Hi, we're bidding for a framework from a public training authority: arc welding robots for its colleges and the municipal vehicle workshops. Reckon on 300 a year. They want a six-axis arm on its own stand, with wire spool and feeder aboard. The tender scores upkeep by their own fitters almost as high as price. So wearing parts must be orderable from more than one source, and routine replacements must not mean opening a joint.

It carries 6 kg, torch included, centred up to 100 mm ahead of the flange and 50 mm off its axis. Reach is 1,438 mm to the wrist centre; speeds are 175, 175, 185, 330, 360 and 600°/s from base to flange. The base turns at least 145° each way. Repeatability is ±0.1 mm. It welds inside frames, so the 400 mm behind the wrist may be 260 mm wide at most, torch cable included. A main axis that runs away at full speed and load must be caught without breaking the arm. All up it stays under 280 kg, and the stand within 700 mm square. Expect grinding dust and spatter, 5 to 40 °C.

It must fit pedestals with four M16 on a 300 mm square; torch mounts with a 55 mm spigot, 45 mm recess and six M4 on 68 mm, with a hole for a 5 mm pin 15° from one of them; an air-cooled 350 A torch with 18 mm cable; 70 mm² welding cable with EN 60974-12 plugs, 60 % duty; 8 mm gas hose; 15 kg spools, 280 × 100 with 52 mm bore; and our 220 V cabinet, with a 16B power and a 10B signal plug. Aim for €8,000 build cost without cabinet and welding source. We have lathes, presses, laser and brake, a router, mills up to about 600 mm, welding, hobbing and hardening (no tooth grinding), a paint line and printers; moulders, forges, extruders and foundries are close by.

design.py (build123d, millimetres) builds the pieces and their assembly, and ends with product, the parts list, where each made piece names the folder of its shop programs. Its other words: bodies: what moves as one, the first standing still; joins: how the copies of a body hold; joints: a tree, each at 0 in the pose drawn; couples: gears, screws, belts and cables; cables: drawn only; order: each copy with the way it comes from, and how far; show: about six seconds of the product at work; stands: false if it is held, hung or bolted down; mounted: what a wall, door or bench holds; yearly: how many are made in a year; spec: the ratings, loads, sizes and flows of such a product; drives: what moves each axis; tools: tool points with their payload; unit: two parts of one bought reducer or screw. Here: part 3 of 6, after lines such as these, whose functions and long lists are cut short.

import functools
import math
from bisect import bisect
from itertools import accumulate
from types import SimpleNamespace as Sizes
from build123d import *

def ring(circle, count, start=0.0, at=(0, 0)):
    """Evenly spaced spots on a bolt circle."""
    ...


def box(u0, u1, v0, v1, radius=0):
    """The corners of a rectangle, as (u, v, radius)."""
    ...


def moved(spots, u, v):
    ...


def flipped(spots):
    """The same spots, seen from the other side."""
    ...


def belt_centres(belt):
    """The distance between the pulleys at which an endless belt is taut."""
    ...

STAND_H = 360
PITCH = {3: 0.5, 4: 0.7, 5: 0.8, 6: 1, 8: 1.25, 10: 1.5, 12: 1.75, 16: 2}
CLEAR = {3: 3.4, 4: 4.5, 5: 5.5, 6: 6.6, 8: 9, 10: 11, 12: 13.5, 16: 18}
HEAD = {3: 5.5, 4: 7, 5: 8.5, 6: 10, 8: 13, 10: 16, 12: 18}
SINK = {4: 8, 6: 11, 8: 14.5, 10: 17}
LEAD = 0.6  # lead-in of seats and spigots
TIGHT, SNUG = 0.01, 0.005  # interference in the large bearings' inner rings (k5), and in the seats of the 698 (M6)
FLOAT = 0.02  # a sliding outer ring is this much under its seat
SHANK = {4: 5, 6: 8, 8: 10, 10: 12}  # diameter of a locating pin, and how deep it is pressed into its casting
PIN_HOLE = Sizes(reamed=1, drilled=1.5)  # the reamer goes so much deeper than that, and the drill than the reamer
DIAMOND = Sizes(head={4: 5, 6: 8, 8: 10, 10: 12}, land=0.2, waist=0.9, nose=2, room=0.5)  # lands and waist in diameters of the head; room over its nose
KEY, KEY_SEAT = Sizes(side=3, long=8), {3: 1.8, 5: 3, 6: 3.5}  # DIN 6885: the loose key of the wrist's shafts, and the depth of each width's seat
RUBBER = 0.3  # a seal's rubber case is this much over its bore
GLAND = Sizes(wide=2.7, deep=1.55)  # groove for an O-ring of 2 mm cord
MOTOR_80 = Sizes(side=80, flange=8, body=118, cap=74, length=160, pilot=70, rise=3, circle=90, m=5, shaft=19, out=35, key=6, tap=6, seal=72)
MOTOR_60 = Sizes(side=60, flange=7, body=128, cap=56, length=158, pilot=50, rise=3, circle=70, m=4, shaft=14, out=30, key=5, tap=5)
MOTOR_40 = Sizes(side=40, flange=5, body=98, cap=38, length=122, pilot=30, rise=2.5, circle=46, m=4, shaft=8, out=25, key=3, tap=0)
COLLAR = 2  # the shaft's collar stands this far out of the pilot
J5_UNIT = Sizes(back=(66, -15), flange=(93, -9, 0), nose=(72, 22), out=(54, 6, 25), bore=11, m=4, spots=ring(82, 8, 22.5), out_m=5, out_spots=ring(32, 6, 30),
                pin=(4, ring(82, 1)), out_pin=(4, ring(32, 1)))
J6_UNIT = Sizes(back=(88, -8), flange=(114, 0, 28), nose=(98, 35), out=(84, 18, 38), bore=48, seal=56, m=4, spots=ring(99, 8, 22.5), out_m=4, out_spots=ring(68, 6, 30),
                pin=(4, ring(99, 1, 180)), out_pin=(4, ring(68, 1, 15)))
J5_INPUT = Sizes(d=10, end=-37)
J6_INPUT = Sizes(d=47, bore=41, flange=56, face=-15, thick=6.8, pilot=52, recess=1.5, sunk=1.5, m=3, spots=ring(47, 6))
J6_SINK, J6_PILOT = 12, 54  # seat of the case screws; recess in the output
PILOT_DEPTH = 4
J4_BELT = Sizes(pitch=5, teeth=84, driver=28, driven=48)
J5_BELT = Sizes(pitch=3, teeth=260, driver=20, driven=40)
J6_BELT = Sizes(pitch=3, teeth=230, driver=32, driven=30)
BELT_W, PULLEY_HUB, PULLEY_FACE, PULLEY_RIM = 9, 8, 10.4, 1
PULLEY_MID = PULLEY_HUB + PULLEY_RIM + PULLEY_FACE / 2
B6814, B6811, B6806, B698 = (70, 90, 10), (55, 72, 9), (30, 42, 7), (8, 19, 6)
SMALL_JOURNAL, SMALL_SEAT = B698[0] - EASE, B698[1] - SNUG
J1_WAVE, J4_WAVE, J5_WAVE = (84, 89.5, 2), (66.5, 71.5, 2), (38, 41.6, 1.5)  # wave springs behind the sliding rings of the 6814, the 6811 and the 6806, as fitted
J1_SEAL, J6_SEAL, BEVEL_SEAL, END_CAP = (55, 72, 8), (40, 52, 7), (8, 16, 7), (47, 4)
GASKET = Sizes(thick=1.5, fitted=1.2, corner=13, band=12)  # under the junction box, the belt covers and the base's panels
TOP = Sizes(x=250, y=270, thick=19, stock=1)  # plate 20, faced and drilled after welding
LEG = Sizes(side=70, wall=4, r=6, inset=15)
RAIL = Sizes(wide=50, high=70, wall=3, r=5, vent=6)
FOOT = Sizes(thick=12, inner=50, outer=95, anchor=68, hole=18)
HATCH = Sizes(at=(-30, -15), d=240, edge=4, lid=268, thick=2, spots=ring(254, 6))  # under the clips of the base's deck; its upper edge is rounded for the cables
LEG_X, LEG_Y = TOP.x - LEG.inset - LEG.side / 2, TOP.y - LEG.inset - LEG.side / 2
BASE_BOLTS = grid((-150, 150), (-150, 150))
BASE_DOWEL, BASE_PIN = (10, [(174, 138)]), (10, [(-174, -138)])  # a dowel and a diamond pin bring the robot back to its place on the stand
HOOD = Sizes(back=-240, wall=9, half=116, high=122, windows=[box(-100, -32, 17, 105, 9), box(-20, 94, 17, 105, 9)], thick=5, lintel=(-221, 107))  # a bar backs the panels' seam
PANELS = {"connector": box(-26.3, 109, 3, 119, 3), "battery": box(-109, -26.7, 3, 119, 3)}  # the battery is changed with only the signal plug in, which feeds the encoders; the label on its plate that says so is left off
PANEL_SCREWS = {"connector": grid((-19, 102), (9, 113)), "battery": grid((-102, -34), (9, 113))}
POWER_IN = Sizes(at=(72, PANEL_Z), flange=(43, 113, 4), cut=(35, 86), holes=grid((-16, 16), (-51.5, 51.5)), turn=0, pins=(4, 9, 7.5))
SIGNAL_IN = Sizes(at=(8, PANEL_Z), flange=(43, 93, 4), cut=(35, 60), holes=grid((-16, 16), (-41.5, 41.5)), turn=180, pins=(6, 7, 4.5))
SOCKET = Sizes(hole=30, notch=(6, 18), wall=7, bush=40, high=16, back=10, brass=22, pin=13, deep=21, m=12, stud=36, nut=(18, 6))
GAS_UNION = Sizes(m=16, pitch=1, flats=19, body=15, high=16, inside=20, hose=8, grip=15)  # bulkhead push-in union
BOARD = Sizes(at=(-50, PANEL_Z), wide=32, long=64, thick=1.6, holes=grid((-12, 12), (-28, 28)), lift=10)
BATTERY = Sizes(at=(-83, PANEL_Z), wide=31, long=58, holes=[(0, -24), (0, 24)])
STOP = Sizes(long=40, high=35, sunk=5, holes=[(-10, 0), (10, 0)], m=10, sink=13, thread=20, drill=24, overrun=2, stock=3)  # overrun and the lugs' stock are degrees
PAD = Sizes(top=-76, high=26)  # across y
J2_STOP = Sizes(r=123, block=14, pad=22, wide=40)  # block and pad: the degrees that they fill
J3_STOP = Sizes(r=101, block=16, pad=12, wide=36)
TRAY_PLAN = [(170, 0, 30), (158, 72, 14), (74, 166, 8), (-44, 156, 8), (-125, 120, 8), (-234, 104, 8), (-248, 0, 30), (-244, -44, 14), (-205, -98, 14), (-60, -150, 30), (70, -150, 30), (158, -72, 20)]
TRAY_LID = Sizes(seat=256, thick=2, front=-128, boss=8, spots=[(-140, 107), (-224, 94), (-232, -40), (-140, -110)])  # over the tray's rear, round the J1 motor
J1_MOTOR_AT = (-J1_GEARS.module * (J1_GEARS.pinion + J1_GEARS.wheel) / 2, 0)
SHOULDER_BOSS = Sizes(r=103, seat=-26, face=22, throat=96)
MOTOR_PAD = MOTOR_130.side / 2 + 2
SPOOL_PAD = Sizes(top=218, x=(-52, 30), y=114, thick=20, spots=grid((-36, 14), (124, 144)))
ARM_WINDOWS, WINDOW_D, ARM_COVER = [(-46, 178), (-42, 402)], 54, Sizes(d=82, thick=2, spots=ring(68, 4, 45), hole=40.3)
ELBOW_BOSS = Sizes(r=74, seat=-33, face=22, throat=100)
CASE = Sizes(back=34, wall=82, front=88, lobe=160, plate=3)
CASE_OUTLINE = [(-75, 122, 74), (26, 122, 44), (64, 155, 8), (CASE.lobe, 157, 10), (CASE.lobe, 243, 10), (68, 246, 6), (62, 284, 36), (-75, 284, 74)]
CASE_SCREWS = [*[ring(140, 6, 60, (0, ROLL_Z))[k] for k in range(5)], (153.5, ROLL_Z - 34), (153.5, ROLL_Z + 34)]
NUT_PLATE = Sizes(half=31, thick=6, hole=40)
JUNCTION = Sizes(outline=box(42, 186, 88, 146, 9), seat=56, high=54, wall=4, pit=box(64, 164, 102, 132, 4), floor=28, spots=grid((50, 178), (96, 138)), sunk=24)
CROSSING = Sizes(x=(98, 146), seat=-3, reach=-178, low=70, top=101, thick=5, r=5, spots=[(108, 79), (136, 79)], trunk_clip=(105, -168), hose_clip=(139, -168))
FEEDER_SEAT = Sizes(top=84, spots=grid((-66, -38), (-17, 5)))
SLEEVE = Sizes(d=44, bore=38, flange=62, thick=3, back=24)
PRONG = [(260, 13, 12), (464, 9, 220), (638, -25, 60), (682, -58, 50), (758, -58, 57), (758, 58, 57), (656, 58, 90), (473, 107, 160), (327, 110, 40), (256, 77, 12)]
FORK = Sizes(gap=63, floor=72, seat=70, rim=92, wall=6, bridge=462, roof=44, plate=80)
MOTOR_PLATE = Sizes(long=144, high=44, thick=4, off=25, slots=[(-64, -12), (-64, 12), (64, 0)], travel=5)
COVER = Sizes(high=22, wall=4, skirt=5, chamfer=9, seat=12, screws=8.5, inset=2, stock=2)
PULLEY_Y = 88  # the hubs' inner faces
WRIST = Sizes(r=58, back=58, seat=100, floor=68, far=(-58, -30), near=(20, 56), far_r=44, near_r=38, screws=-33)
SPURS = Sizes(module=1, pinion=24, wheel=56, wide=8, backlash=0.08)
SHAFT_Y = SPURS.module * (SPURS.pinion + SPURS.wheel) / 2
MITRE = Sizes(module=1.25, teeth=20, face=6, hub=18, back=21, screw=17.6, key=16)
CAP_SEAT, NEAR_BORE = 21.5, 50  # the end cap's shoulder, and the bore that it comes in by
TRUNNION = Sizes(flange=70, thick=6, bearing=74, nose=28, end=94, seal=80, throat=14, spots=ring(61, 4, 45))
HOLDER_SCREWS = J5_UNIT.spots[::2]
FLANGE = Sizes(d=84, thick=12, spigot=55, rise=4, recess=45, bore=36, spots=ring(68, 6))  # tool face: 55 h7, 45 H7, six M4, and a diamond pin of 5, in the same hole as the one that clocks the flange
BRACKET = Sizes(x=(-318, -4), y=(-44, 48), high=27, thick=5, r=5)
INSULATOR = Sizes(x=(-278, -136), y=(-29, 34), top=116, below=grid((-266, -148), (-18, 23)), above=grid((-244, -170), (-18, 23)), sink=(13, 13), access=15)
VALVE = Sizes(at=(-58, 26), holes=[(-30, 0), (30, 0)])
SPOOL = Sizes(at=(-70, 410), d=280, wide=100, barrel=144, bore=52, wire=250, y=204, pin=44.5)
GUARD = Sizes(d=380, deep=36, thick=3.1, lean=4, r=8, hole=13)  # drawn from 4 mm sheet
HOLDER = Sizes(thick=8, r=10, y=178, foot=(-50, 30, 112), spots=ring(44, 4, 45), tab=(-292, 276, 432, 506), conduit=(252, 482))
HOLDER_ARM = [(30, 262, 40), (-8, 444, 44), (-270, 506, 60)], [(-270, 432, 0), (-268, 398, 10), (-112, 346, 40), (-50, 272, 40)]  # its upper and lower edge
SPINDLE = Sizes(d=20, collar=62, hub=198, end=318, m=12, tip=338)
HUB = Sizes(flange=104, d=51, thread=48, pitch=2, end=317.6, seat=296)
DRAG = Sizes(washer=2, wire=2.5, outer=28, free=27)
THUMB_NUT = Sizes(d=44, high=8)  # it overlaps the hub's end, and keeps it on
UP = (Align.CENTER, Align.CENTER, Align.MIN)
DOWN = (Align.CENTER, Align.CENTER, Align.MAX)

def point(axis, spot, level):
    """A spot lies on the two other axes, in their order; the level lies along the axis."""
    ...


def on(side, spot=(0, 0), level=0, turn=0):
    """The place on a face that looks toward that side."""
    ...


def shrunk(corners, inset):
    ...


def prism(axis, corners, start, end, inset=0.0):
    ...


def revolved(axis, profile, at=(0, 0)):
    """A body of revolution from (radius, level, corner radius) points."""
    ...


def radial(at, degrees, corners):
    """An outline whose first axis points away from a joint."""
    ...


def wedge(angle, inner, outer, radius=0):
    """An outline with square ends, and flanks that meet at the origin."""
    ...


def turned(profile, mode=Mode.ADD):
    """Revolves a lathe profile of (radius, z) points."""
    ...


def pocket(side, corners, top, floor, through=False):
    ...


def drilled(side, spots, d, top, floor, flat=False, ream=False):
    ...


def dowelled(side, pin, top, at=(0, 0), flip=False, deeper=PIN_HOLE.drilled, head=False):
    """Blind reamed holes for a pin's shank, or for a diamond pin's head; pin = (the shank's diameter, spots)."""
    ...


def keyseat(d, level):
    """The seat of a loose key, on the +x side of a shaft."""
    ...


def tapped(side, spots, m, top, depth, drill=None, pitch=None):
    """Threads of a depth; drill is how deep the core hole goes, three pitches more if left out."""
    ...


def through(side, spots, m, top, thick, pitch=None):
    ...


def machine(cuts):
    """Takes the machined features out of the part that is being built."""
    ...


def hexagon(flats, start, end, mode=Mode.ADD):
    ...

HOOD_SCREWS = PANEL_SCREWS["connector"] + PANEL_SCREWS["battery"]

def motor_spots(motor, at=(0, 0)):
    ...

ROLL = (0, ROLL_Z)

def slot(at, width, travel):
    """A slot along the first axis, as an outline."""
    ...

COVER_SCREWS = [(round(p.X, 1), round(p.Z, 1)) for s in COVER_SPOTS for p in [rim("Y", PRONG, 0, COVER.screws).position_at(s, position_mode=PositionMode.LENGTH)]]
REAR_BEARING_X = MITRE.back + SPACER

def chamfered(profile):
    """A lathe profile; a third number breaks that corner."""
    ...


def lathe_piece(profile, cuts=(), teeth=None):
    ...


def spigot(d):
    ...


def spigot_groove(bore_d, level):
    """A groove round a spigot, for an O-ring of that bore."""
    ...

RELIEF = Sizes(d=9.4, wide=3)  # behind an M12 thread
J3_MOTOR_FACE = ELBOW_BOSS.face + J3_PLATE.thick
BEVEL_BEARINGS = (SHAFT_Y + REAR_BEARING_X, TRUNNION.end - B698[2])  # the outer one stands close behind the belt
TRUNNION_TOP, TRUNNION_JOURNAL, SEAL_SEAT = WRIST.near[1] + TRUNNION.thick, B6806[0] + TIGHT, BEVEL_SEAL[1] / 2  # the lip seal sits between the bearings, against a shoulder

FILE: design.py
TRUNNION_PROFILE = chamfered([(15, WRIST.near[1] - PILOT_DEPTH, LEAD), (spigot(NEAR_BORE), WRIST.near[1] - PILOT_DEPTH, LEAD), (spigot(NEAR_BORE), WRIST.near[1]), (TRUNNION.flange / 2, WRIST.near[1], LEAD),
                              (TRUNNION.flange / 2, TRUNNION_TOP, LEAD), (16.5, TRUNNION_TOP), (16.5, TRUNNION.bearing), (TRUNNION_JOURNAL / 2, TRUNNION.bearing), (TRUNNION_JOURNAL / 2, TRUNNION.bearing + B6806[2] + 2, LEAD),
                              (TRUNNION.nose / 2, TRUNNION.bearing + B6806[2] + 2), (TRUNNION.nose / 2, TRUNNION.end, LEAD),
                              (SMALL_SEAT / 2, TRUNNION.end, 0.4), (SMALL_SEAT / 2, BEVEL_BEARINGS[1]), (SEAL_SEAT, BEVEL_BEARINGS[1]), (SEAL_SEAT, BEVEL_BEARINGS[1] - 1), (TRUNNION.throat / 2, BEVEL_BEARINGS[1] - 1),
                              (TRUNNION.throat / 2, TRUNNION.seal), (SEAL_SEAT, TRUNNION.seal), (SEAL_SEAT, BEVEL_BEARINGS[0] + B698[2], 0.4), (SMALL_SEAT / 2, BEVEL_BEARINGS[0] + B698[2]),
                              (SMALL_SEAT / 2, TRUNNION_TOP - 1, LEAD), (11.5, TRUNNION_TOP - 1), (11.5, WRIST.near[1] + 1), (15, WRIST.near[1] + 1)])
TRUNNION_CUTS = [drilled("+Z", TRUNNION.spots, CLEAR[4], TRUNNION_TOP, WRIST.near[1])]


def make_trunnion():
    return lathe_piece(TRUNNION_PROFILE, TRUNNION_CUTS)


HOLDER_TOP, HOLDER_LIP = FORK.seat + 5, TRUNNION.bearing + B6806[2] + J5_WAVE[2]
HOLDER_SPIGOT = J5_UNIT.nose[0] - 0.3  # it finds its place on the trunnion before its screws are tightened
BEARING_HOLDER_PROFILE = chamfered([((B6806[1] + FLOAT) / 2, FORK.seat - 3, LEAD), (HOLDER_SPIGOT / 2, FORK.seat - 3, LEAD), (HOLDER_SPIGOT / 2, FORK.seat), (J5_UNIT.flange[0] / 2, FORK.seat, 0.3),
                                    (J5_UNIT.flange[0] / 2, HOLDER_TOP, LEAD), (27, HOLDER_TOP), (27, HOLDER_LIP + 3, LEAD), (19, HOLDER_LIP + 3, LEAD), (19, HOLDER_LIP), ((B6806[1] + FLOAT) / 2, HOLDER_LIP)])
BEARING_HOLDER_CUTS = [drilled("+Z", flipped(HOLDER_SCREWS), CLEAR[4], HOLDER_TOP, FORK.seat)]


def make_bearing_holder():
    return lathe_piece(BEARING_HOLDER_PROFILE, BEARING_HOLDER_CUTS)


MITRE_TOE = 9.5  # the shafts end this far from the apex
BEVEL_SHAFT_Z = (SHAFT_Y + MITRE_TOE, PULLEY_Y + 20)
BEVEL_SHAFT_PROFILE = chamfered([(0, BEVEL_SHAFT_Z[0]), (SMALL_JOURNAL / 2, BEVEL_SHAFT_Z[0], 0.4), (SMALL_JOURNAL / 2, BEVEL_SHAFT_Z[1], 0.4), (0, BEVEL_SHAFT_Z[1])])
BEVEL_KEYS = (SHAFT_Y + MITRE.key, PULLEY_Y + PULLEY_MID)
BEVEL_SHAFT_CUTS = [keyseat(B698[0], y) for y in BEVEL_KEYS]


def make_bevel_shaft():
    return lathe_piece(BEVEL_SHAFT_PROFILE, BEVEL_SHAFT_CUTS)


GEAR_SEAT = WRIST.seat + J6_INPUT.face + J6_INPUT.recess  # the gear's spigot bears on the floor of the input's recess
GEAR_X = (GEAR_SEAT - 3.5 - SPURS.wide, GEAR_SEAT - 3.5)
PINION_X = (GEAR_X[0] - 1, GEAR_X[1] + 1)
PINION_SHAFT_PROFILE = chamfered([(0, MITRE_TOE), (SMALL_JOURNAL / 2, MITRE_TOE, 0.4), (SMALL_JOURNAL / 2, WRIST.floor), (5.5, WRIST.floor), (5.5, PINION_X[0]),
                                  (SPURS.module * (SPURS.pinion / 2 + 1), PINION_X[0], 0.3), (SPURS.module * (SPURS.pinion / 2 + 1), PINION_X[1], 0.3), (0, PINION_X[1])])
PINION_SHAFT_CUTS = [keyseat(B698[0], MITRE.key)]


def make_pinion_shaft():
    return lathe_piece(PINION_SHAFT_PROFILE, PINION_SHAFT_CUTS, (SPURS, SPURS.pinion, *PINION_X))


FRONT_BEARING_X = WRIST.floor - B698[2]
SPACER_TUBE_PROFILE = chamfered([(7.5, REAR_BEARING_X + B698[2], 0.3), (B698[1] / 2 - 0.05, REAR_BEARING_X + B698[2], 0.3), (B698[1] / 2 - 0.05, FRONT_BEARING_X, 0.3), (7.5, FRONT_BEARING_X, 0.3)])


def make_bearing_spacer():
    return lathe_piece(SPACER_TUBE_PROFILE)


WRIST_GEAR_PROFILE = chamfered([(J6_INPUT.bore / 2, GEAR_X[0], 0.4), (SPURS.module * (SPURS.wheel / 2 + 1), GEAR_X[0], 0.3), (SPURS.module * (SPURS.wheel / 2 + 1), GEAR_X[1], 0.3),
                                (spigot(J6_INPUT.pilot), GEAR_X[1]), (spigot(J6_INPUT.pilot), GEAR_SEAT, 0.3), (J6_INPUT.bore / 2, GEAR_SEAT, 0.3)])
WRIST_GEAR_CUTS = [drilled("-Z", J6_INPUT.spots, CLEAR[3], GEAR_X[0], GEAR_SEAT)]


def make_wrist_gear():
    return lathe_piece(WRIST_GEAR_PROFILE, WRIST_GEAR_CUTS, (SPURS, SPURS.wheel, *GEAR_X))


FLANGE_X = (WRIST.seat + J6_UNIT.out[2], WRIST.seat + J6_UNIT.out[2] + FLANGE.thick)
FLANGE_SINK = FLANGE_X[1] - 4.5
FLANGE_PROFILE = chamfered([(FLANGE.bore / 2, WRIST.back, 0.5), (spigot(J6_SEAL[0]), WRIST.back, 0.8), (spigot(J6_SEAL[0]), FLANGE_X[0] - 2), (spigot(J6_PILOT), FLANGE_X[0] - 2, 0.4), (spigot(J6_PILOT), FLANGE_X[0]),
                            (FLANGE.d / 2, FLANGE_X[0], LEAD), (FLANGE.d / 2, FLANGE_X[1], LEAD), (FLANGE.spigot / 2 - 0.01, FLANGE_X[1]), (FLANGE.spigot / 2 - 0.01, FLANGE_X[1] + FLANGE.rise, LEAD),
                            (FLANGE.recess / 2, FLANGE_X[1] + FLANGE.rise, LEAD), (FLANGE.recess / 2, FLANGE_X[1] - 1), (FLANGE.bore / 2, FLANGE_X[1] - 1, LEAD)])
FLANGE_CUTS = [
    drilled("+Z", J6_UNIT.out_spots, SINK[4], FLANGE_X[1], FLANGE_SINK, flat=True),
    drilled("+Z", J6_UNIT.out_spots, CLEAR[4], FLANGE_SINK, FLANGE_X[0]),
    tapped("+Z", FLANGE.spots, 4, FLANGE_X[1], FLANGE.thick, drill=FLANGE.thick),
    drilled("+Z", J6_UNIT.out_pin[1], J6_UNIT.out_pin[0], FLANGE_X[1], FLANGE_X[0], ream=True),
]


def make_tool_flange():
    return lathe_piece(FLANGE_PROFILE, FLANGE_CUTS)


COLLAR_ENDS = (HOLDER.y + HOLDER.thick, SPINDLE.hub - DRAG.washer)
SPINDLE_PROFILE = chamfered([(0, COLLAR_ENDS[0]), (SPINDLE.collar / 2, COLLAR_ENDS[0], LEAD), (SPINDLE.collar / 2, COLLAR_ENDS[1], LEAD), (SPINDLE.d / 2 - 0.05, COLLAR_ENDS[1]), (SPINDLE.d / 2 - 0.05, SPINDLE.end, LEAD),
                             (RELIEF.d / 2, SPINDLE.end), (RELIEF.d / 2, SPINDLE.end + RELIEF.wide), (SPINDLE.m / 2, SPINDLE.end + RELIEF.wide), (SPINDLE.m / 2, SPINDLE.tip, 1.2), (0, SPINDLE.tip)])
SPINDLE_CUTS = [through("-Z", HOLDER.spots, 6, COLLAR_ENDS[0], COLLAR_ENDS[1] - COLLAR_ENDS[0])]


def make_spool_spindle():
    return lathe_piece(SPINDLE_PROFILE, SPINDLE_CUTS)


SPOOL_END = SPOOL.y + SPOOL.wide
HUB_THREAD = (SPOOL_END - 8, HUB.end)
HUB_PROFILE = chamfered([(SPINDLE.d / 2 + 0.05, SPINDLE.hub, LEAD), (HUB.flange / 2, SPINDLE.hub, LEAD), (HUB.flange / 2, SPOOL.y, LEAD), (HUB.d / 2, SPOOL.y), (HUB.d / 2, HUB_THREAD[0], 1),
                         (HUB.thread / 2, HUB_THREAD[0]), (HUB.thread / 2, HUB.end, 1.2), (19, HUB.end, LEAD), (19, HUB.seat), (SPINDLE.d / 2 + 0.05, HUB.seat, LEAD)])
HUB_CUTS = [drilled("-Z", [(SPOOL.pin, 0)], CLEAR[6], SPINDLE.hub, SPOOL.y)]  # the head of a screw is the drive pin


def make_spool_hub():
    return lathe_piece(HUB_PROFILE, HUB_CUTS)


NUT = Sizes(d=76, high=12, grips=8)
HUB_NUT_PROFILE = chamfered([(HUB.thread / 2, SPOOL_END), (NUT.d / 2, SPOOL_END, 1), (NUT.d / 2, SPOOL_END + NUT.high, 2), (HUB.thread / 2, SPOOL_END + NUT.high)])
HUB_NUT_CUTS = [drilled("+Z", ring(62, NUT.grips), 6, SPOOL_END + NUT.high, SPOOL_END)]  # for a pin spanner


def make_hub_nut():
    return lathe_piece(HUB_NUT_PROFILE, HUB_NUT_CUTS)


THUMB_NUT_PROFILE = chamfered([(SPINDLE.m / 2, 0), (THUMB_NUT.d / 2, 0, LEAD), (THUMB_NUT.d / 2, THUMB_NUT.high, LEAD), (SPINDLE.m / 2, THUMB_NUT.high)])


def make_thumb_nut():
    return lathe_piece(THUMB_NUT_PROFILE)


SPRING_Y = HUB.seat + 3


def make_drag_spring():
    with BuildPart() as spring:
        Cylinder(DRAG.outer / 2, SPINDLE.end - SPRING_Y, align=UP)
        Hole(DRAG.outer / 2 - DRAG.wire)
    return spring.part


GUARD_Y = SPINDLE.end + THUMB_NUT.high
GUARD_CUTS = [drilled("+Z", [(0, 0)], GUARD.hole, GUARD.thick, 0)]


def guard_form(out=0, skirt=0):
    """The dish's inside, or what lies a thickness out from it; its floor is at z = 0."""
    lean, deep = math.radians(GUARD.lean), GUARD.deep + skirt
    edge = GUARD.d / 2 - (GUARD.thick - out) / math.cos(lean) + skirt * math.tan(lean)
    return revolved("Z", [(0, -deep), (edge, -deep), (edge - (deep + out) * math.tan(lean), out, GUARD.r + out), (0, out)])


def make_spool_guard():
    with BuildPart() as guard:
        add(guard_form(GUARD.thick))
        add(guard_form(), mode=Mode.SUBTRACT)
        machine(GUARD_CUTS)
    return guard.part


# ---- Pieces from plate, sheet and tube


def plate(axis, corners, start, end, holes=(), windows=(), cuts=()):
    """A flat piece: its outline, its cut holes as (spots, diameter), its windows, and what is drilled afterwards."""
    return Sizes(axis=axis, corners=corners, start=start, end=end, holes=holes, windows=windows, cuts=cuts)


def flat_piece(sheet):
    with BuildPart() as piece:
        if isinstance(sheet.corners, list):
            add(prism(sheet.axis, sheet.corners, sheet.start, sheet.end))
        else:
            with Locations(on("+" + sheet.axis, level=sheet.start)):
                Cylinder(sheet.corners / 2, sheet.end - sheet.start, align=UP)
        machine([drilled("+" + sheet.axis, spots, d, sheet.end, sheet.start) for spots, d in sheet.holes])
        machine([pocket("+" + sheet.axis, corners, sheet.end, sheet.start) for corners in sheet.windows])
        machine(sheet.cuts)
    return piece.part


PANEL_BACK = HOOD.back - GASKET.fitted
PANEL_X = PANEL_BACK - HOOD.thick
CONNECTOR_SCREWS = [s for each in (POWER_IN, SIGNAL_IN) for s in moved(each.holes, *each.at)]
STAND_TOP = plate("Z", box(-TOP.x, TOP.x, -TOP.y, TOP.y, 6), -TOP.thick, 0, [([HATCH.at], HATCH.d)],
                  cuts=[through("+Z", BASE_BOLTS, 16, 0, TOP.thick), dowelled("+Z", (BASE_PIN[0], BASE_DOWEL[1] + BASE_PIN[1]), 0), tapped("-Z", moved(HATCH.spots, *HATCH.at), 5, -TOP.thick, 9.5)])
STAND_LID = plate("Z", HATCH.lid, 0, HATCH.thick, [(HATCH.spots, CLEAR[5])])
STAND_FOOT = plate("Z", box(-FOOT.inner, FOOT.outer, -FOOT.inner, FOOT.outer, 10), 0, FOOT.thick, [([(0, 0), (FOOT.anchor, FOOT.anchor)], FOOT.hole)])
CONNECTOR_PLATE = plate("X", PANELS["connector"], PANEL_X, PANEL_BACK, [(PANEL_SCREWS["connector"], CLEAR[5])],
                        [moved(box(-each.cut[0] / 2, each.cut[0] / 2, -each.cut[1] / 2, each.cut[1] / 2, 2), *each.at) for each in (POWER_IN, SIGNAL_IN)],
                        [through("-X", CONNECTOR_SCREWS, 4, PANEL_X, HOOD.thick)])
BATTERY_PLATE = plate("X", PANELS["battery"], PANEL_X, PANEL_BACK, [(PANEL_SCREWS["battery"], CLEAR[5])],
                      cuts=[through("-X", moved(BATTERY.holes, *BATTERY.at), 3, PANEL_X, HOOD.thick), drilled("-X", moved(BOARD.holes, *BOARD.at), 4.2, PANEL_X, PANEL_BACK, ream=True)])
WINDOW_COVER = plate("Z", ARM_COVER.d, 0, ARM_COVER.thick, [(ARM_COVER.spots, CLEAR[5]), ([(0, 0)], ARM_COVER.hole)])
REAR_PLATE = plate("X", CASE_OUTLINE, CASE.back - CASE.plate, CASE.back, [(CASE_SCREWS, CLEAR[4]), ([ROLL], SLEEVE.d + 2)])
J4_NUT_PLATE = plate("Z", box(-NUT_PLATE.half, NUT_PLATE.half, -NUT_PLATE.half, NUT_PLATE.half, 8), 0, NUT_PLATE.thick, [([(0, 0)], NUT_PLATE.hole)],
                     cuts=[through("+Z", motor_spots(MOTOR_60), 4, NUT_PLATE.thick, NUT_PLATE.thick)])
WRIST_MOTOR_PLATE = plate("Z", box(-MOTOR_PLATE.long / 2, MOTOR_PLATE.long / 2, -MOTOR_PLATE.high / 2, MOTOR_PLATE.high / 2, 5), 0, MOTOR_PLATE.thick, [([(MOTOR_PLATE.off, 0)], MOTOR_40.pilot + 0.3)],
                          [slot(at, CLEAR[4], MOTOR_PLATE.travel) for at in MOTOR_PLATE.slots], [through("+Z", motor_spots(MOTOR_40, (MOTOR_PLATE.off, 0))[::2], 4, MOTOR_PLATE.thick, MOTOR_PLATE.thick)])
LID_NOTCH = MOTOR_PAD + 2
TRAY_COVER = plate("Z", [(TRAY_LID.front, 119, 3), *TRAY_PLAN[5:9], (TRAY_LID.front, -125, 3), (TRAY_LID.front, -LID_NOTCH, 3), (J1_MOTOR_AT[0] - LID_NOTCH, -LID_NOTCH, 8),
                         (J1_MOTOR_AT[0] - LID_NOTCH, LID_NOTCH, 8), (TRAY_LID.front, LID_NOTCH, 3)], TRAY_LID.seat, TRAY_LID.seat + TRAY_LID.thick, [(TRAY_LID.spots, CLEAR[4])])


def gasket_window():
    """The inside of the junction box's rim, which leaves the corners for the screws."""
    (u0, v0, _), _, (u1, v1, _), _ = JUNCTION.outline
    w, c = JUNCTION.wall, GASKET.corner
    low = [(u0 + w, v0 + c, 1), (u0 + c, v0 + c, 3), (u0 + c, v0 + w, 1), (u1 - c, v0 + w, 1), (u1 - c, v0 + c, 3), (u1 - w, v0 + c, 1)]
    return low + [(u, v0 + v1 - v, r) for u, v, r in low[::-1]]


BOX_GASKET = plate("Y", JUNCTION.outline, JUNCTION.seat, JUNCTION.seat + GASKET.thick, [(JUNCTION.spots, CLEAR[4])], [gasket_window()])
PANEL_GASKET = plate("X", [PANELS["battery"][0], *PANELS["connector"][1:3], PANELS["battery"][3]], HOOD.back - GASKET.thick, HOOD.back, [(HOOD_SCREWS, CLEAR[5])], HOOD.windows)
COVER_GASKET = plate("Y", shrunk(PRONG, COVER.inset), 0, GASKET.thick, [(COVER_SCREWS, CLEAR[4])], [shrunk(PRONG, COVER.inset + GASKET.band)])
FRICTION_WASHER = plate("Z", SPINDLE.collar, 0, DRAG.washer, [([(0, 0)], SPINDLE.d + 0.5)])


def make_stand_top():
    with BuildPart() as top:
        add(flat_piece(STAND_TOP))
        fillet(top.edges().filter_by(GeomType.CIRCLE).filter_by_position(Axis.Z, -0.1, 0.1).sort_by(SortBy.RADIUS)[-1], HATCH.edge)
    return top.part


def make_stand_lid():
    return flat_piece(STAND_LID)


def make_stand_foot():
    return flat_piece(STAND_FOOT)


def make_connector_plate():
    return flat_piece(CONNECTOR_PLATE)


def make_battery_plate():
    return flat_piece(BATTERY_PLATE)


def make_arm_cover():
    return flat_piece(WINDOW_COVER)

def make_rear_plate():
    return flat_piece(REAR_PLATE)


def make_j4_nut_plate():
    return flat_piece(J4_NUT_PLATE)


def make_wrist_motor_plate():
    return flat_piece(WRIST_MOTOR_PLATE)


def make_tray_cover():
    return flat_piece(TRAY_COVER)


def make_box_gasket():
    return flat_piece(BOX_GASKET)


def make_panel_gasket():
    return flat_piece(PANEL_GASKET)


def make_cover_gasket():
    return flat_piece(COVER_GASKET)


def make_friction_washer():
    return flat_piece(FRICTION_WASHER)


def box_tube(wide, high, wall, r, length, cuts=()):
    with BuildPart() as tube:
        with BuildSketch():
            RectangleRounded(wide, high, r)
            RectangleRounded(wide - 2 * wall, high - 2 * wall, r - wall, mode=Mode.SUBTRACT)
        extrude(amount=length / 2, both=True)
        machine(cuts)
    return tube.part


LEG_L, RAIL_L = STAND_H - TOP.thick - FOOT.thick, (2 * LEG_X - LEG.side, 2 * LEG_Y - LEG.side)
RAIL_CUTS = [drilled("-Y", [(0, 0)], RAIL.vent, -RAIL.high / 2, -RAIL.high / 2 + RAIL.wall)]


def make_stand_leg():
    return box_tube(LEG.side, LEG.side, LEG.wall, LEG.r, LEG_L)


def make_short_rail():
    return box_tube(RAIL.wide, RAIL.high, RAIL.wall, RAIL.r, RAIL_L[0], RAIL_CUTS)


def make_long_rail():
    return box_tube(RAIL.wide, RAIL.high, RAIL.wall, RAIL.r, RAIL_L[1], RAIL_CUTS)


BRACKET_TOP = FEEDER_SEAT.top + BRACKET.thick
BRACKET_HOLES = [(FEEDER_SEAT.spots, CLEAR[8])]
BRACKET_CUTS = [through("+Z", moved(VALVE.holes, *VALVE.at), 4, BRACKET_TOP, BRACKET.thick), through("+Z", INSULATOR.below, 6, BRACKET_TOP, BRACKET.thick),
                drilled("+Z", INSULATOR.above, INSULATOR.access, BRACKET_TOP, FEEDER_SEAT.top)]


def make_feeder_bracket():
    (far, near), low, t, r = BRACKET.y, FEEDER_SEAT.top, BRACKET.thick, BRACKET.r
    high = low + BRACKET.high
    with BuildPart() as bracket:
        add(prism("X", [(far, high, 0), (far, low, r + t), (near, low, r + t), (near, high, 0), (near - t, high, 0), (near - t, low + t, r), (far + t, low + t, r), (far + t, high, 0)], *BRACKET.x))
        machine([drilled("+Z", spots, d, BRACKET_TOP, low) for spots, d in BRACKET_HOLES] + BRACKET_CUTS)
    return bracket.part


CROSSING_CUTS = [drilled("+Y", CROSSING.spots, CLEAR[6], CROSSING.seat, CROSSING.seat - CROSSING.thick), through("+Z", [CROSSING.trunk_clip, CROSSING.hose_clip], 5, CROSSING.top, CROSSING.thick)]


def make_harness_bracket():
    seat, reach, low, top, t, r = CROSSING.seat, CROSSING.reach, CROSSING.low, CROSSING.top, CROSSING.thick, CROSSING.r
    with BuildPart() as bracket:
        add(prism("X", [(seat, low, 0), (seat, top, r + t), (reach, top, 0), (reach, top - t, 0), (seat - t, top - t, r), (seat - t, low, 0)], *CROSSING.x))
        machine(CROSSING_CUTS)
    return bracket.part


HOLDER_ROOT = SPOOL_PAD.top + HOLDER.thick + HOLDER.r  # where the upright leaves the bend of the foot
HOLDER_OUTLINE = [(HOLDER.foot[0], HOLDER_ROOT, 0), (HOLDER.foot[1], HOLDER_ROOT, 0), *HOLDER_ARM[0], (HOLDER.tab[0], HOLDER.tab[3], 0), (HOLDER.tab[0], HOLDER.tab[2], 0), *HOLDER_ARM[1]]
TAB_X, CONDUIT_HOLE = HOLDER.tab[0] - HOLDER.r - HOLDER.thick, 12.5
HOLDER_CUTS = [drilled("+Y", moved(HOLDER.spots, *SPOOL.at), CLEAR[6], HOLDER.y + HOLDER.thick, HOLDER.y)]


def make_spool_bracket():
    t, r, y, low, (left, right, toe), (root, reach, bottom, top) = HOLDER.thick, HOLDER.r, HOLDER.y, SPOOL_PAD.top, HOLDER.foot, HOLDER.tab
    with BuildPart() as bracket:
        add(prism("Y", HOLDER_OUTLINE, y, y + t))
        add(prism("X", [(toe, low, 0), (y + t, low, r + t), (y + t, HOLDER_ROOT + 1, 0), (y, HOLDER_ROOT + 1, 0), (y, low + t, r), (toe, low + t, 0)], left, right))
        add(prism("Z", [(root + 1, y, 0), (root + 1, y + t, 0), (root - r, y + t, r), (root - r, reach, 0), (root - r - t, reach, 0), (root - r - t, y, r + t)], bottom, top))
        machine([drilled("+Z", SPOOL_PAD.spots, CLEAR[8], low + t, low), drilled("-X", [HOLDER.conduit], CONDUIT_HOLE, TAB_X, TAB_X + t), *HOLDER_CUTS])
    return bracket.part


# ---- Milled blocks, sawn buffers and the board

STOP_CUTS = [drilled("+Z", STOP.holes, SINK[STOP.m], STOP.high, STOP.high - STOP.sink, flat=True), drilled("+Z", STOP.holes, CLEAR[STOP.m], STOP.high - STOP.sink, 0)]


def block_outline(stop):
    return moved(wedge(stop.block, stop.r - STOP.long / 2, stop.r + STOP.long / 2, 2), -stop.r, 0)


def stop_block(stop):
    with BuildPart() as block:
        add(prism("Z", block_outline(stop), 0, STOP.high))
        machine(STOP_CUTS)
    return block.part


def make_stop_block():
    return stop_block(J3_STOP)


def make_white_stop_block():
    return stop_block(J2_STOP)


def buffer(stop):
    with BuildPart() as pad:
        add(prism("Y", moved(wedge(stop.pad, stop.r - stop.wide / 2, stop.r + stop.wide / 2), -stop.r, 0), -PAD.high / 2, PAD.high / 2))
    return pad.part


def make_stop_pad():
    return buffer(J3_STOP)


def make_thick_stop_pad():
    return buffer(J2_STOP)


INSULATOR_OUTLINE = box(*INSULATOR.x, *INSULATOR.y, 4)
INSULATOR_SEATS = (INSULATOR.top - INSULATOR.sink[1], BRACKET_TOP + INSULATOR.sink[1])  # of the screws into the bracket, and of those into the feeder
INSULATOR_CUTS = [
    drilled("+Z", INSULATOR.below, INSULATOR.sink[0], INSULATOR.top, INSULATOR_SEATS[0], flat=True),
    drilled("+Z", INSULATOR.below, CLEAR[6], INSULATOR_SEATS[0], BRACKET_TOP),
    drilled("-Z", INSULATOR.above, INSULATOR.sink[0], BRACKET_TOP, INSULATOR_SEATS[1], flat=True),
    drilled("-Z", INSULATOR.above, CLEAR[6], INSULATOR_SEATS[1], INSULATOR.top),
]


def make_feeder_insulator():
    with BuildPart() as block:
        add(prism("Z", INSULATOR_OUTLINE, BRACKET_TOP, INSULATOR.top))
        machine(INSULATOR_CUTS)
    return block.part


def make_battery_board():
    with BuildPart() as board:
        Box(BOARD.wide, BOARD.long, BOARD.thick, align=UP)
        with Locations(*BOARD.holes):
            Hole(1.6)
    return board.part


# ---- Bought: motors and reducers


def thread(male, d, start, end, pitch=None):
    return {"male": male, "d": d, "pitch": pitch or PITCH[d], "from": [round(v, 3) for v in start], "to": [round(v, 3) for v in end]}


def threads_of(cuts):
    return [thread(False, c.d, point(c.side, s, c.top), point(c.side, s, c.floor), c.pitch) for c in cuts if c.kind == "tapped" for s in c.spots]


def face_groove(bore_d, level):
    """A groove in a face that looks up, for an O-ring of 2 mm cord."""
    with BuildSketch(Plane.XY.offset(level)) as groove:
        Circle(bore_d / 2 + GLAND.wide)
        Circle(bore_d / 2, mode=Mode.SUBTRACT)
    extrude(groove.sketch, -GLAND.deep, mode=Mode.SUBTRACT)


WRIST_LEADS = [(-8, -32), (8, -32)]  # where the power and the encoder lead leave a 40 frame


def servo_case(motor, sockets=(), seal=0):
    """Flange on z = 0, shaft toward +z, sockets toward +y: stator, brake, and the encoder under its cap."""
    half, spots = motor.side / 2, motor_spots(motor)
    with BuildPart() as case:
        with BuildSketch():
            RectangleRounded(motor.side, motor.side, 0.06 * motor.side)
        extrude(amount=-motor.body)
        with Locations(Pos(0, 0, -motor.flange)):
            with PolarLocations(motor.circle / 2 + half / 2 - HEAD[motor.m] / 2 - 1, 4, 45):  # the corners are cut back for the screws
                Box(half, motor.side, motor.body, align=DOWN, mode=Mode.SUBTRACT)
        for level in (motor.flange + 0.12 * motor.body, 0.66 * motor.body):  # joints of the end shield and of the brake
            with BuildSketch(Plane.XY.offset(-level)):
                Rectangle(motor.side + 2, motor.side + 2)
                Rectangle(motor.side - 1.2, motor.side - 1.2, mode=Mode.SUBTRACT)
            extrude(amount=-1, mode=Mode.SUBTRACT)
        if motor.side < MOTOR_80.side:
            add(revolved("Z", [(0, -motor.length), (motor.cap / 2, -motor.length, 0.06 * motor.cap), (motor.cap / 2, -motor.body), (0, -motor.body)]))
        else:  # the large motors' caps are eight-sided
            with BuildSketch(Plane.XY.offset(-motor.body)) as cap:
                Rectangle(motor.cap, motor.cap)
                chamfer(cap.vertices(), 0.25 * motor.cap)
            extrude(amount=motor.body - motor.length)
            chamfer(case.faces().sort_by(Axis.Z)[0].edges(), 2)
        turned(chamfered([(0, 0), (spigot(motor.pilot), 0), (spigot(motor.pilot), motor.rise, 0.4), (0, motor.rise)]))
        for socket, height, level in sockets:
            with Locations(on("+Y", (0, level), height - 6)):
                Cylinder(socket.m / 2 + 2.5, 7, align=UP)
                Cylinder(socket.m / 2, 6 + socket.high, align=UP)
        if not sockets:
            with Locations(*[on("-X", at, -half + 2) for at in WRIST_LEADS]):
                Cylinder(4.5, 5, align=UP)
        machine([drilled("+Z", spots, CLEAR[motor.m], 0, -motor.flange), drilled("+Z", [(0, 0)], motor.shaft + 8.1, motor.rise, -motor.body / 2)])
        if seal:
            face_groove(seal, 0)
    return case.part


def socket_threads(sockets):
    return [thread(True, s.m, (0, height + 1, level), (0, height + s.high, level), s.pitch) for s, height, level in sockets]


def shaft_cuts(motor):
    return [tapped("+Z", [(0, 0)], motor.tap, motor.out, 19, drill=19)] if motor.tap else []


def key_top(d, key):
    """The height of a DIN 6885 key over the shaft's axis."""
    return d / 2 + key - KEY_SEAT[key]


def keyway(d, key, start, end):
    add(prism("Z", box(0, key_top(d, key) + 0.3, -key / 2 - 0.015, key / 2 + 0.015), start, end), mode=Mode.SUBTRACT)


def fitted_key(d, key, start, end):
    """The key that comes with a bought shaft, toward +x."""
    add(prism("X", box(-key / 2, key / 2, start, end, key / 2 - 0.1), key_top(d, key) - key, key_top(d, key)))


def make_key():
    """It lies along y, on z = 0."""
    with BuildPart() as key:
        with BuildSketch():
            SlotOverall(KEY.long, KEY.side, rotation=90)
        extrude(amount=KEY.side)
    return key.part


def servo_shaft(motor):
    """The rotor's journal and the shaft end, with its key toward +x."""
    collar = motor.rise + COLLAR
    with BuildPart() as shaft:
        turned(chamfered([(0, -motor.body / 2 + 0.1), (motor.shaft / 2 + 4, -motor.body / 2 + 0.1), (motor.shaft / 2 + 4, collar), (motor.shaft / 2, collar), (motor.shaft / 2, motor.out, 0.5), (0, motor.out)]))
        fitted_key(motor.shaft, motor.key, collar + 3, motor.out - 3)
        machine(shaft_cuts(motor))
    return shaft.part


def plug_top(socket):
    """The height of an angled plug's outlet over the foot of its socket, and its reach."""
    return socket.high + 0.8 * socket.m, 1.2 * socket.m


def angled_plug(socket):
    r, (high, reach) = socket.m / 2, plug_top(socket)
    with BuildPart() as plug:
        turned(chamfered([(r, 1), (r + 3.5, 1, 0.6), (r + 3.5, socket.high + 3, 1), (r - 1, socket.high + 3), (r - 1, high), (0, high), (0, socket.high), (r, socket.high)]))
        with Locations((0, 0, high)):
            Sphere(r)
        add(revolved("X", [(0, 0), (r - 1.5, 0), (r - 1.5, 0.7 * reach), (r, 0.7 * reach), (r, reach, 1.5), (0, reach)], (0, high)))
    return plug.part


def unit_seal(unit):
    """The bores of the O-rings round the back spigot and in the output face; both lie inside their ring of screws."""
    return unit.back[0] - 3, unit.seal


def reducer_case(unit, hollow, sink=0, seal=False):
    (back_d, back), (od, low, high), (nose_d, nose), (out_d, inner, _) = unit.back, unit.flange, unit.nose, unit.out
    with BuildPart() as case:
        turned(chamfered([(hollow / 2, back), (spigot(back_d), back, LEAD), (spigot(back_d), low), (od / 2, low, 0.5), (od / 2, high, 0.8), (spigot(nose_d), high), (spigot(nose_d), nose, LEAD),
                          (out_d / 2 + 0.05, nose), (out_d / 2 + 0.05, inner - 0.1), (hollow / 2, inner - 0.1)]))
        machine([drilled("+Z", unit.spots, CLEAR[unit.m], high, low), dowelled("-Z" if low == 0 else "+Z", unit.pin, 0, head=True)])
        if sink:
            machine([drilled("+Z", unit.spots, HEAD[unit.m] + 1.5, nose, sink)])
            for x, y in unit.spots:  # the screws' seats are open to the rim
                notch = box(math.hypot(x, y), od, -HEAD[unit.m] / 2 - 0.75, HEAD[unit.m] / 2 + 0.75)
                add(prism("Z", radial((0, 0), math.degrees(math.atan2(y, x)), notch), sink, nose), mode=Mode.SUBTRACT)
        if seal:
            spigot_groove(unit_seal(unit)[0], back / 2)
    return case.part


def output_cuts(unit):
    depth = 2 * unit.out_m + 2
    return [tapped("+Z", unit.out_spots, unit.out_m, unit.out[2], depth, drill=depth)]


def reducer_output(unit, rooms=(), seal=False):
    """The carrier or output ring; rooms are (diameter, from, to) for what turns in it."""
    d, inner, face = unit.out
    with BuildPart() as output:
        turned(chamfered([(unit.bore / 2, inner), (spigot(d), inner), (spigot(d), face, LEAD), (unit.bore / 2, face)]))
        machine([drilled("+Z", [(0, 0)], room, end, start) for room, start, end in rooms] + output_cuts(unit) + [dowelled("+Z", unit.out_pin, face, head=True)])
        if seal:
            face_groove(unit_seal(unit)[1], face)
    return output.part


def input_cuts(sleeve):
    return [through("-Z", sleeve.spots, sleeve.m, sleeve.face + sleeve.sunk, sleeve.thick - sleeve.sunk)]


def hollow_input(sleeve, bore_d, tip):
    with BuildPart() as part:
        turned([(bore_d / 2, sleeve.face), (spigot(sleeve.flange), sleeve.face), (spigot(sleeve.flange), sleeve.face + sleeve.thick), (sleeve.d / 2, sleeve.face + sleeve.thick), (sleeve.d / 2, tip), (bore_d / 2, tip)])
        machine(input_cuts(sleeve) + ([drilled("-Z", [(0, 0)], sleeve.pilot, sleeve.face, sleeve.face + sleeve.recess)] if sleeve.pilot else []))
    return part.part


def input_gear_levels(motor, face):
    """In the reducer's frame, with the motor's flange at face: the hub's end, the bottom of its bore, the seat of the end screw."""
    return face + motor.rise + COLLAR, face + motor.out + 1, face + motor.out + 11


def input_gear(unit, motor, face):
    """Keyed on the motor's shaft; its teeth, inside the carrier, are not drawn."""
    (start, bottom, seat), m = input_gear_levels(motor, face), motor.tap
    hub, stem, tip = motor.shaft / 2 + 8, unit.bore / 2 - 0.5, unit.out[2] - 8
    with BuildPart() as gear:
        turned(chamfered([(motor.shaft / 2 + 0.01, start, LEAD), (hub, start, LEAD), (hub, bottom + 6, 2), (stem, bottom + 6), (stem, tip, 1), (SINK[m] / 2, tip), (SINK[m] / 2, seat),
                          (CLEAR[m] / 2, seat), (CLEAR[m] / 2, bottom), (motor.shaft / 2 + 0.01, bottom)]))
        keyway(motor.shaft, motor.key, start, bottom)
    return gear.part


J2_MOTOR_LEVEL, J3_MOTOR_LEVEL = SHOULDER_BOSS.seat - SHOULDER_BOSS.face, ELBOW_BOSS.seat - J3_MOTOR_FACE


def make_j5_reducer_input():
    with BuildPart() as shaft:
        turned(chamfered([(0, J5_INPUT.end), (J5_INPUT.d / 2, J5_INPUT.end, 0.5), (J5_INPUT.d / 2, J5_UNIT.out[1] + 6), (0, J5_UNIT.out[1] + 6)]))
        fitted_key(J5_INPUT.d, KEY.side, J5_INPUT.end + 2, J5_INPUT.end + 18)
    return shaft.part


# ---- Bought: belts, pulleys, mitre gears, bearings, seals

HTD_TOOTH = [(0.118, 0.383), (0.218, 0.315), (0.292, 0.184), (0.367, 0)]  # half a tooth in pitches: along the belt, and below the land
HTD_LAND, HTD_BACK = 0.127, 0.266


def belt_path(belt, s, h):
    """The point s along the pitch line from the far side of the driven pulley, and h outside it; the driver is at the origin."""
    r1, r2, c = belt.driver * belt.pitch / (2 * math.pi), belt.driven * belt.pitch / (2 * math.pi), belt_centres(belt)
    a, s = math.asin((r1 - r2) / c), (s + belt.teeth * belt.pitch / 2) % (belt.teeth * belt.pitch) - belt.teeth * belt.pitch / 2
    side, s, wrap, run = math.copysign(1, s), abs(s), r2 * (math.pi / 2 - a), c * math.cos(a)
    if s < wrap:
        return c + (r2 + h) * math.cos(s / r2), side * (r2 + h) * math.sin(s / r2)
    if s < wrap + run:
        return c + (r2 + h) * math.sin(a) - (s - wrap) * math.cos(a), side * ((r2 + h) * math.cos(a) + (s - wrap) * math.sin(a))
    t = math.pi / 2 - a + (s - wrap - run) / r1
    return (r1 + h) * math.cos(t), side * (r1 + h) * math.sin(t)


def timing_belt(belt, lag=0.0):
    """lag: the degrees by which the driven pulley is turned."""
    p, c, shift = belt.pitch, belt_centres(belt), lag / 360 * belt.driven * belt.pitch
    half = [(u * p, -(HTD_LAND + depth) * p) for u, depth in HTD_TOOTH]
    inside = [belt_path(belt, k * p + shift + u, h) for k in range(belt.teeth) for u, h in [(-u, h) for u, h in half[::-1]] + half]
    r1, r2 = [n * p / (2 * math.pi) + HTD_BACK * p for n in (belt.driver, belt.driven)]
    a = math.asin((r1 - r2) / c)
    top1, top2 = (r1 * math.sin(a), r1 * math.cos(a)), (c + r2 * math.sin(a), r2 * math.cos(a))
    with BuildPart() as loop:
        with BuildLine() as back:
            Line(top1, top2)
            ThreePointArc(top2, (c + r2, 0), (top2[0], -top2[1]))
            Line((top2[0], -top2[1]), (top1[0], -top1[1]))
            ThreePointArc((top1[0], -top1[1]), (-r1, 0), top1)
        add(Solid.extrude(Face(back.wire(), [Wire.make_polygon(inside)]), (0, 0, BELT_W)).moved(Pos(0, 0, PULLEY_MID - BELT_W / 2)))
    return loop.part


def hub_cuts(bore_d, hub, level):
    return [through("+X", [(0, level)], 4, hub / 2, (hub - bore_d) / 2)]


def pulley_cuts(pitch, teeth, bore_d, hub, *_):
    """The set screw over the key; without a hub it goes in between the teeth."""
    return hub_cuts(bore_d, hub, PULLEY_HUB / 2) if hub else hub_cuts(bore_d, pitch * teeth / math.pi - 2 * pitch * HTD_LAND, PULLEY_MID)


def timing_pulley(pitch, teeth, bore_d, hub, key, flanged):
    """The hub's end on z = 0; its keyway, its set screw and a groove look toward +x."""
    r = pitch * (teeth / (2 * math.pi) - HTD_LAND)
    with BuildSketch() as groove:
        Polygon((0.1 * pitch, 0.4 * pitch), (-0.3 * pitch, 0.3 * pitch), (-0.43 * pitch, 0.15 * pitch), (-0.43 * pitch, -0.15 * pitch), (-0.3 * pitch, -0.3 * pitch), (0.1 * pitch, -0.4 * pitch), align=None)
    with BuildPart() as pulley:
        with BuildSketch(Plane.XY.offset(PULLEY_HUB + PULLEY_RIM)):
            Circle(r)
            with PolarLocations(r, teeth):
                add(groove.sketch, mode=Mode.SUBTRACT)
        extrude(amount=PULLEY_FACE)
        with Locations((0, 0, PULLEY_HUB), (0, 0, PULLEY_HUB + PULLEY_RIM + PULLEY_FACE)):
            Cylinder(r + 2.2 if flanged else r - 0.43 * pitch - 0.1, PULLEY_RIM, align=UP)
        if hub:
            Cylinder(hub / 2, PULLEY_HUB, align=UP)
        Hole(bore_d / 2 + 0.01)
        keyway(bore_d, key, 0, 2 * PULLEY_MID - PULLEY_HUB)
        machine(pulley_cuts(pitch, teeth, bore_d, hub))
    return pulley.part


PULLEYS = {  # pitch, teeth, bore, hub, key, flanges. The J4 pulley has none, so that its short belt slides on from the side
    "J4 motor pulley": (J4_BELT.pitch, J4_BELT.driver, MOTOR_60.shaft, 28, MOTOR_60.key, True), "J4 pulley": (J4_BELT.pitch, J4_BELT.driven, B6811[0], 69, KEY.side, False),
    "Pulley 20T": (J5_BELT.pitch, J5_BELT.driver, MOTOR_40.shaft, 18, MOTOR_40.key, True), "J5 pulley": (J5_BELT.pitch, J5_BELT.driven, J5_INPUT.d, 22, KEY.side, True),
    "J6 motor pulley": (J6_BELT.pitch, J6_BELT.driver, MOTOR_40.shaft, 20, MOTOR_40.key, True), "J6 pulley": (J6_BELT.pitch, J6_BELT.driven, B698[0], 0, KEY.side, True),
}


def make_mitre_gear():
    """The apex at the origin, the hub toward +z; its keyway, its set screw and a tooth gap look toward +x."""
    m, r, s = MITRE.module, MITRE.module * MITRE.teeth / 2, math.sqrt(0.5)
    cone = r / s
    toe, base = 1 - MITRE.face / cone, cone * math.cos(math.radians(20))
    heel = lambda h, k=1.0: (k * (r + h * s), k * (r - h * s))
    involute = lambda q: math.tan(math.acos(min(base / q, 1))) - math.acos(min(base / q, 1))
    gap = lambda h: (math.pi * m / 4 + 0.06) / cone + involute(cone + h) - involute(cone)
    flank = [(-1.25 * m, 1), (-0.8 * m, 1), (-0.4 * m, 1), (0, 1), (0.4 * m, 1), (0.8 * m, 1), (1.2 * m, 1)]
    across = [((cone + h) * math.cos(gap(h)) - cone, side * (cone + h) * math.sin(gap(h))) for h, side in flank + [(h, -1) for h, _ in flank[::-1]]]
    tooth_gap = Solid.make_loft([Wire.make_polygon([(heel(u, k)[0], k * v, heel(u, k)[1]) for u, v in across]) for k in (toe - 0.1, 1.1)], ruled=True)
    with BuildPart() as gear:
        turned([(B698[0] / 2 + 0.01, heel(-1.6 * m, toe)[1]), heel(-1.6 * m, toe), heel(m, toe), heel(m), heel(-2 * m), (MITRE.hub / 2, heel(-2 * m)[1]), (MITRE.hub / 2, MITRE.back), (B698[0] / 2 + 0.01, MITRE.back)])
        with PolarLocations(0, MITRE.teeth):
            add(tooth_gap, mode=Mode.SUBTRACT)
        keyway(B698[0], KEY.side, 0, MITRE.back)
        machine(hub_cuts(B698[0], MITRE.hub, MITRE.screw))
    return gear.part


def tube(inner, outer, length):
    with BuildPart() as part:
        Cylinder(outer / 2, length, align=UP)
        Hole(inner / 2)
    return part.part


def bearing(size):
    """The inner and the outer ring; the balls, which run in the inner ring's groove, and the shields are drawn with the outer."""
    d, od, wide = size
    split, deep, shield = d / 2 + 0.16 * (od - d), 0.04 * (od - d), od / 2 - 0.16 * (od - d)
    race = lambda play: [(split + play, 0.3 * wide + play), (split - deep + play, 0.3 * wide + play), (split - deep + play, 0.7 * wide - play), (split + play, 0.7 * wide - play)]
    with BuildPart() as inner:
        turned([(d / 2, wide), (d / 2, 0), (split, 0), *race(0), (split, wide)])
    with BuildPart() as outer:
        turned([(split + 0.05, wide - 0.3), (shield, wide - 0.3), (shield, wide), (od / 2, wide), (od / 2, 0), (shield, 0), (shield, 0.3), (split + 0.05, 0.3), *race(0.05)])
    return inner.part, outer.part


def lip_seal(size):
    """The open side, toward the grease, looks up."""
    r, h, w = size[0] / 2, (size[1] + RUBBER - size[0]) / 2, size[2]
    case = [(0.93, 0), (1, 0.1), (1, 0.9), (0.93, 1), (0.76, 1), (0.72, 0.95), (0.72, 0.28)]
    lip = [(0.3, 0.28), (0.25, 0.42), (0.3, 0.56), (0.36, 0.8), (0.3, 0.95), (0.23, 0.95), (-0.03, 0.72), (0.205, 0.28), (0.22, 0)]
    with BuildPart() as seal:
        turned([(r + a * h, b * w) for a, b in case] + [(r + a * w, b * w) for a, b in lip])
    return seal.part


def make_end_cap():
    r, h = (END_CAP[0] + RUBBER) / 2, END_CAP[1]
    with BuildPart() as cap:
        turned(chamfered([(0, 0), (r, 0, 0.5), (r, h), (r - 2, h), (r - 2, 1.5), (0, 1.5)]))
    return cap.part


RING_SEAT = 1 - GLAND.deep  # the middle of a ring that lies in a face groove


def o_ring(bore_d):
    with BuildPart() as seal:
        Torus(bore_d / 2 + 1, 1)
    return seal.part


# ---- Bought: fasteners and fittings


@functools.cache
def screw(size):
    """An ISO 4762 cap screw, such as M8x35."""
    m, length = map(int, size[1:].split("x"))
    with BuildPart() as part:
        turned(chamfered([(0, -length), (m / 2, -length, min(0.12 * m, 0.6)), (m / 2, 0), (HEAD[m] / 2, 0), (HEAD[m] / 2, m, 0.1 * m), (0, m)]))
        hexagon({3: 2.5, 4: 3, 5: 4, 6: 5, 8: 6, 10: 8, 12: 10}[m], 0.45 * m, m, Mode.SUBTRACT)
    return part.part


def headless(m, length, key):
    """A set screw or a plug; the origin is the middle of its top."""
    with BuildPart() as part:
        turned(chamfered([(0, -length), (m / 2, -length, min(0.12 * m, 0.6)), (m / 2, 0), (0, 0)]))
        hexagon(key, -0.45 * length, 0, Mode.SUBTRACT)
    return part.part


def dowel(d):
    """An ISO 2338 pin, from z = 0 up; half of it stands out."""
    with BuildPart() as pin:
        turned(chamfered([(0, 0), (d / 2, 0, 0.1 * d), (d / 2, 2 * SHANK[d], 0.1 * d), (0, 2 * SHANK[d])]))
    return pin.part


def diamond_pin(d):
    """A round shank under z = 0, and over it a head with a 15 degree nose, whose lands look along y."""
    head, top = DIAMOND.head[d], SHANK[d] + PIN_HOLE.reamed + PIN_HOLE.drilled - DIAMOND.room
    shank, r, land, waist = (d + TIGHT) / 2, spigot(head), DIAMOND.land * head / 2, DIAMOND.waist * head / 2
    with BuildPart() as pin:
        turned(chamfered([(0, -SHANK[d]), (shank, -SHANK[d], 0.1 * d), (shank, 0), (r, 0), (r, top - DIAMOND.nose), (r - DIAMOND.nose * math.tan(math.radians(15)), top), (0, top)]))
        with BuildSketch() as flanks:
            Circle(head)
            Polygon((waist, 0), (land, head / 2), (-land, head / 2), (-waist, 0), (-land, -head / 2), (land, -head / 2), align=None, mode=Mode.SUBTRACT)
        extrude(flanks.sketch, top, mode=Mode.SUBTRACT)
    return pin.part


def make_base_bolt():
    with BuildPart() as bolt:
        hexagon(24, 0, 10)
        turned(chamfered([(0, -45), (8, -45, 0.6), (8, 0), (13.9, 0, 1.5), (13.9, 10, 1.5), (0, 10)]), Mode.INTERSECT)
        turned(chamfered([(0, -45), (8, -45, 0.6), (8, 0), (0, 0)]))
    return bolt.part


def lock_nut(m, flats, high):
    with BuildPart() as nut:
        hexagon(flats, 0, high)
        Hole(m / 2)
    return nut.part


def make_pin_nut():
    with BuildPart() as nut:
        hexagon(10, 0, 5.2)
        turned([(0, 5.2), (4.7, 5.2), (4, 7), (0, 7)])
        Hole(3)
    return nut.part


def bulkhead(m, flats, body, high, inside):
    """A panel fitting: its hexagon on z = 0, its thread toward -z."""
    with BuildPart() as fitting:
        hexagon(flats, 0, 5)
        turned(chamfered([(0, -inside), (m / 2, -inside, 0.6), (m / 2, 0), (body / 2, 0), (body / 2, high, 1), (0, high)]))
        Hole(0.2 * m)
    return fitting.part


def make_gas_inlet():
    at = GAS_UNION
    with BuildPart() as union:
        add(bulkhead(at.m, at.flats, at.body, at.high, at.inside))
        machine([drilled("+Z", [(0, 0)], at.hose, at.high, at.high - at.grip), drilled("-Z", [(0, 0)], at.hose, -at.inside, at.grip - at.inside)])
    return union.part


SOCKET_SEAT, SOCKET_BACK = -SOCKET.wall - 3, -SOCKET.wall - SOCKET.back  # the brass body's shoulder, and the rear bush's end; the wall's outside is z = 0


def make_welding_socket():
    """The plug's lug goes down the slot, and locks in the groove behind it."""
    face, r = SOCKET.high - 2, SOCKET.pin / 2
    floor = face - SOCKET.deep
    with BuildPart() as socket:
        turned(chamfered([(0, -SOCKET.stud), (SOCKET.m / 2, -SOCKET.stud, LEAD), (SOCKET.m / 2, SOCKET_SEAT), (SOCKET.brass / 2, SOCKET_SEAT), (SOCKET.brass / 2, face), (r, face, LEAD),
                          (r, floor + 12), (r + 2.5, floor + 12), (r + 2.5, floor + 5), (r, floor + 5), (r, floor), (0, floor)]))
        add(prism("Z", box(-2.5, 2.5, 0, r + 2), floor + 6, face), mode=Mode.SUBTRACT)
    return socket.part


def make_socket_bush():
    r, (wide, reach) = SOCKET.hole / 2 - 0.1, SOCKET.notch
    with BuildPart() as bush:
        turned(chamfered([(SOCKET.m / 2 + 0.2, SOCKET_SEAT - 3), (r, SOCKET_SEAT - 3, LEAD), (r, 0), (SOCKET.bush / 2, 0), (SOCKET.bush / 2, SOCKET.high, 2), (SOCKET.brass / 2, SOCKET.high),
                          (SOCKET.brass / 2, SOCKET_SEAT), (SOCKET.m / 2 + 0.2, SOCKET_SEAT)]))
        add(prism("Z", box(0.1 - wide / 2, wide / 2 - 0.1, r - 3, reach - 0.1, 2.2), 1 - SOCKET.wall, 0))  # the nose that keeps it from turning
    return bush.part


def make_socket_rear_bush():
    with BuildPart() as bush:
        turned(chamfered([(SOCKET.m / 2 + 0.2, SOCKET_BACK), (SOCKET.bush / 2, SOCKET_BACK, 1), (SOCKET.bush / 2, -SOCKET.wall), (SOCKET.hole / 2, -SOCKET.wall),
                          (SOCKET.hole / 2, SOCKET_SEAT - 4), (SOCKET.m / 2 + 0.2, SOCKET_SEAT - 4)]))
    return bush.part
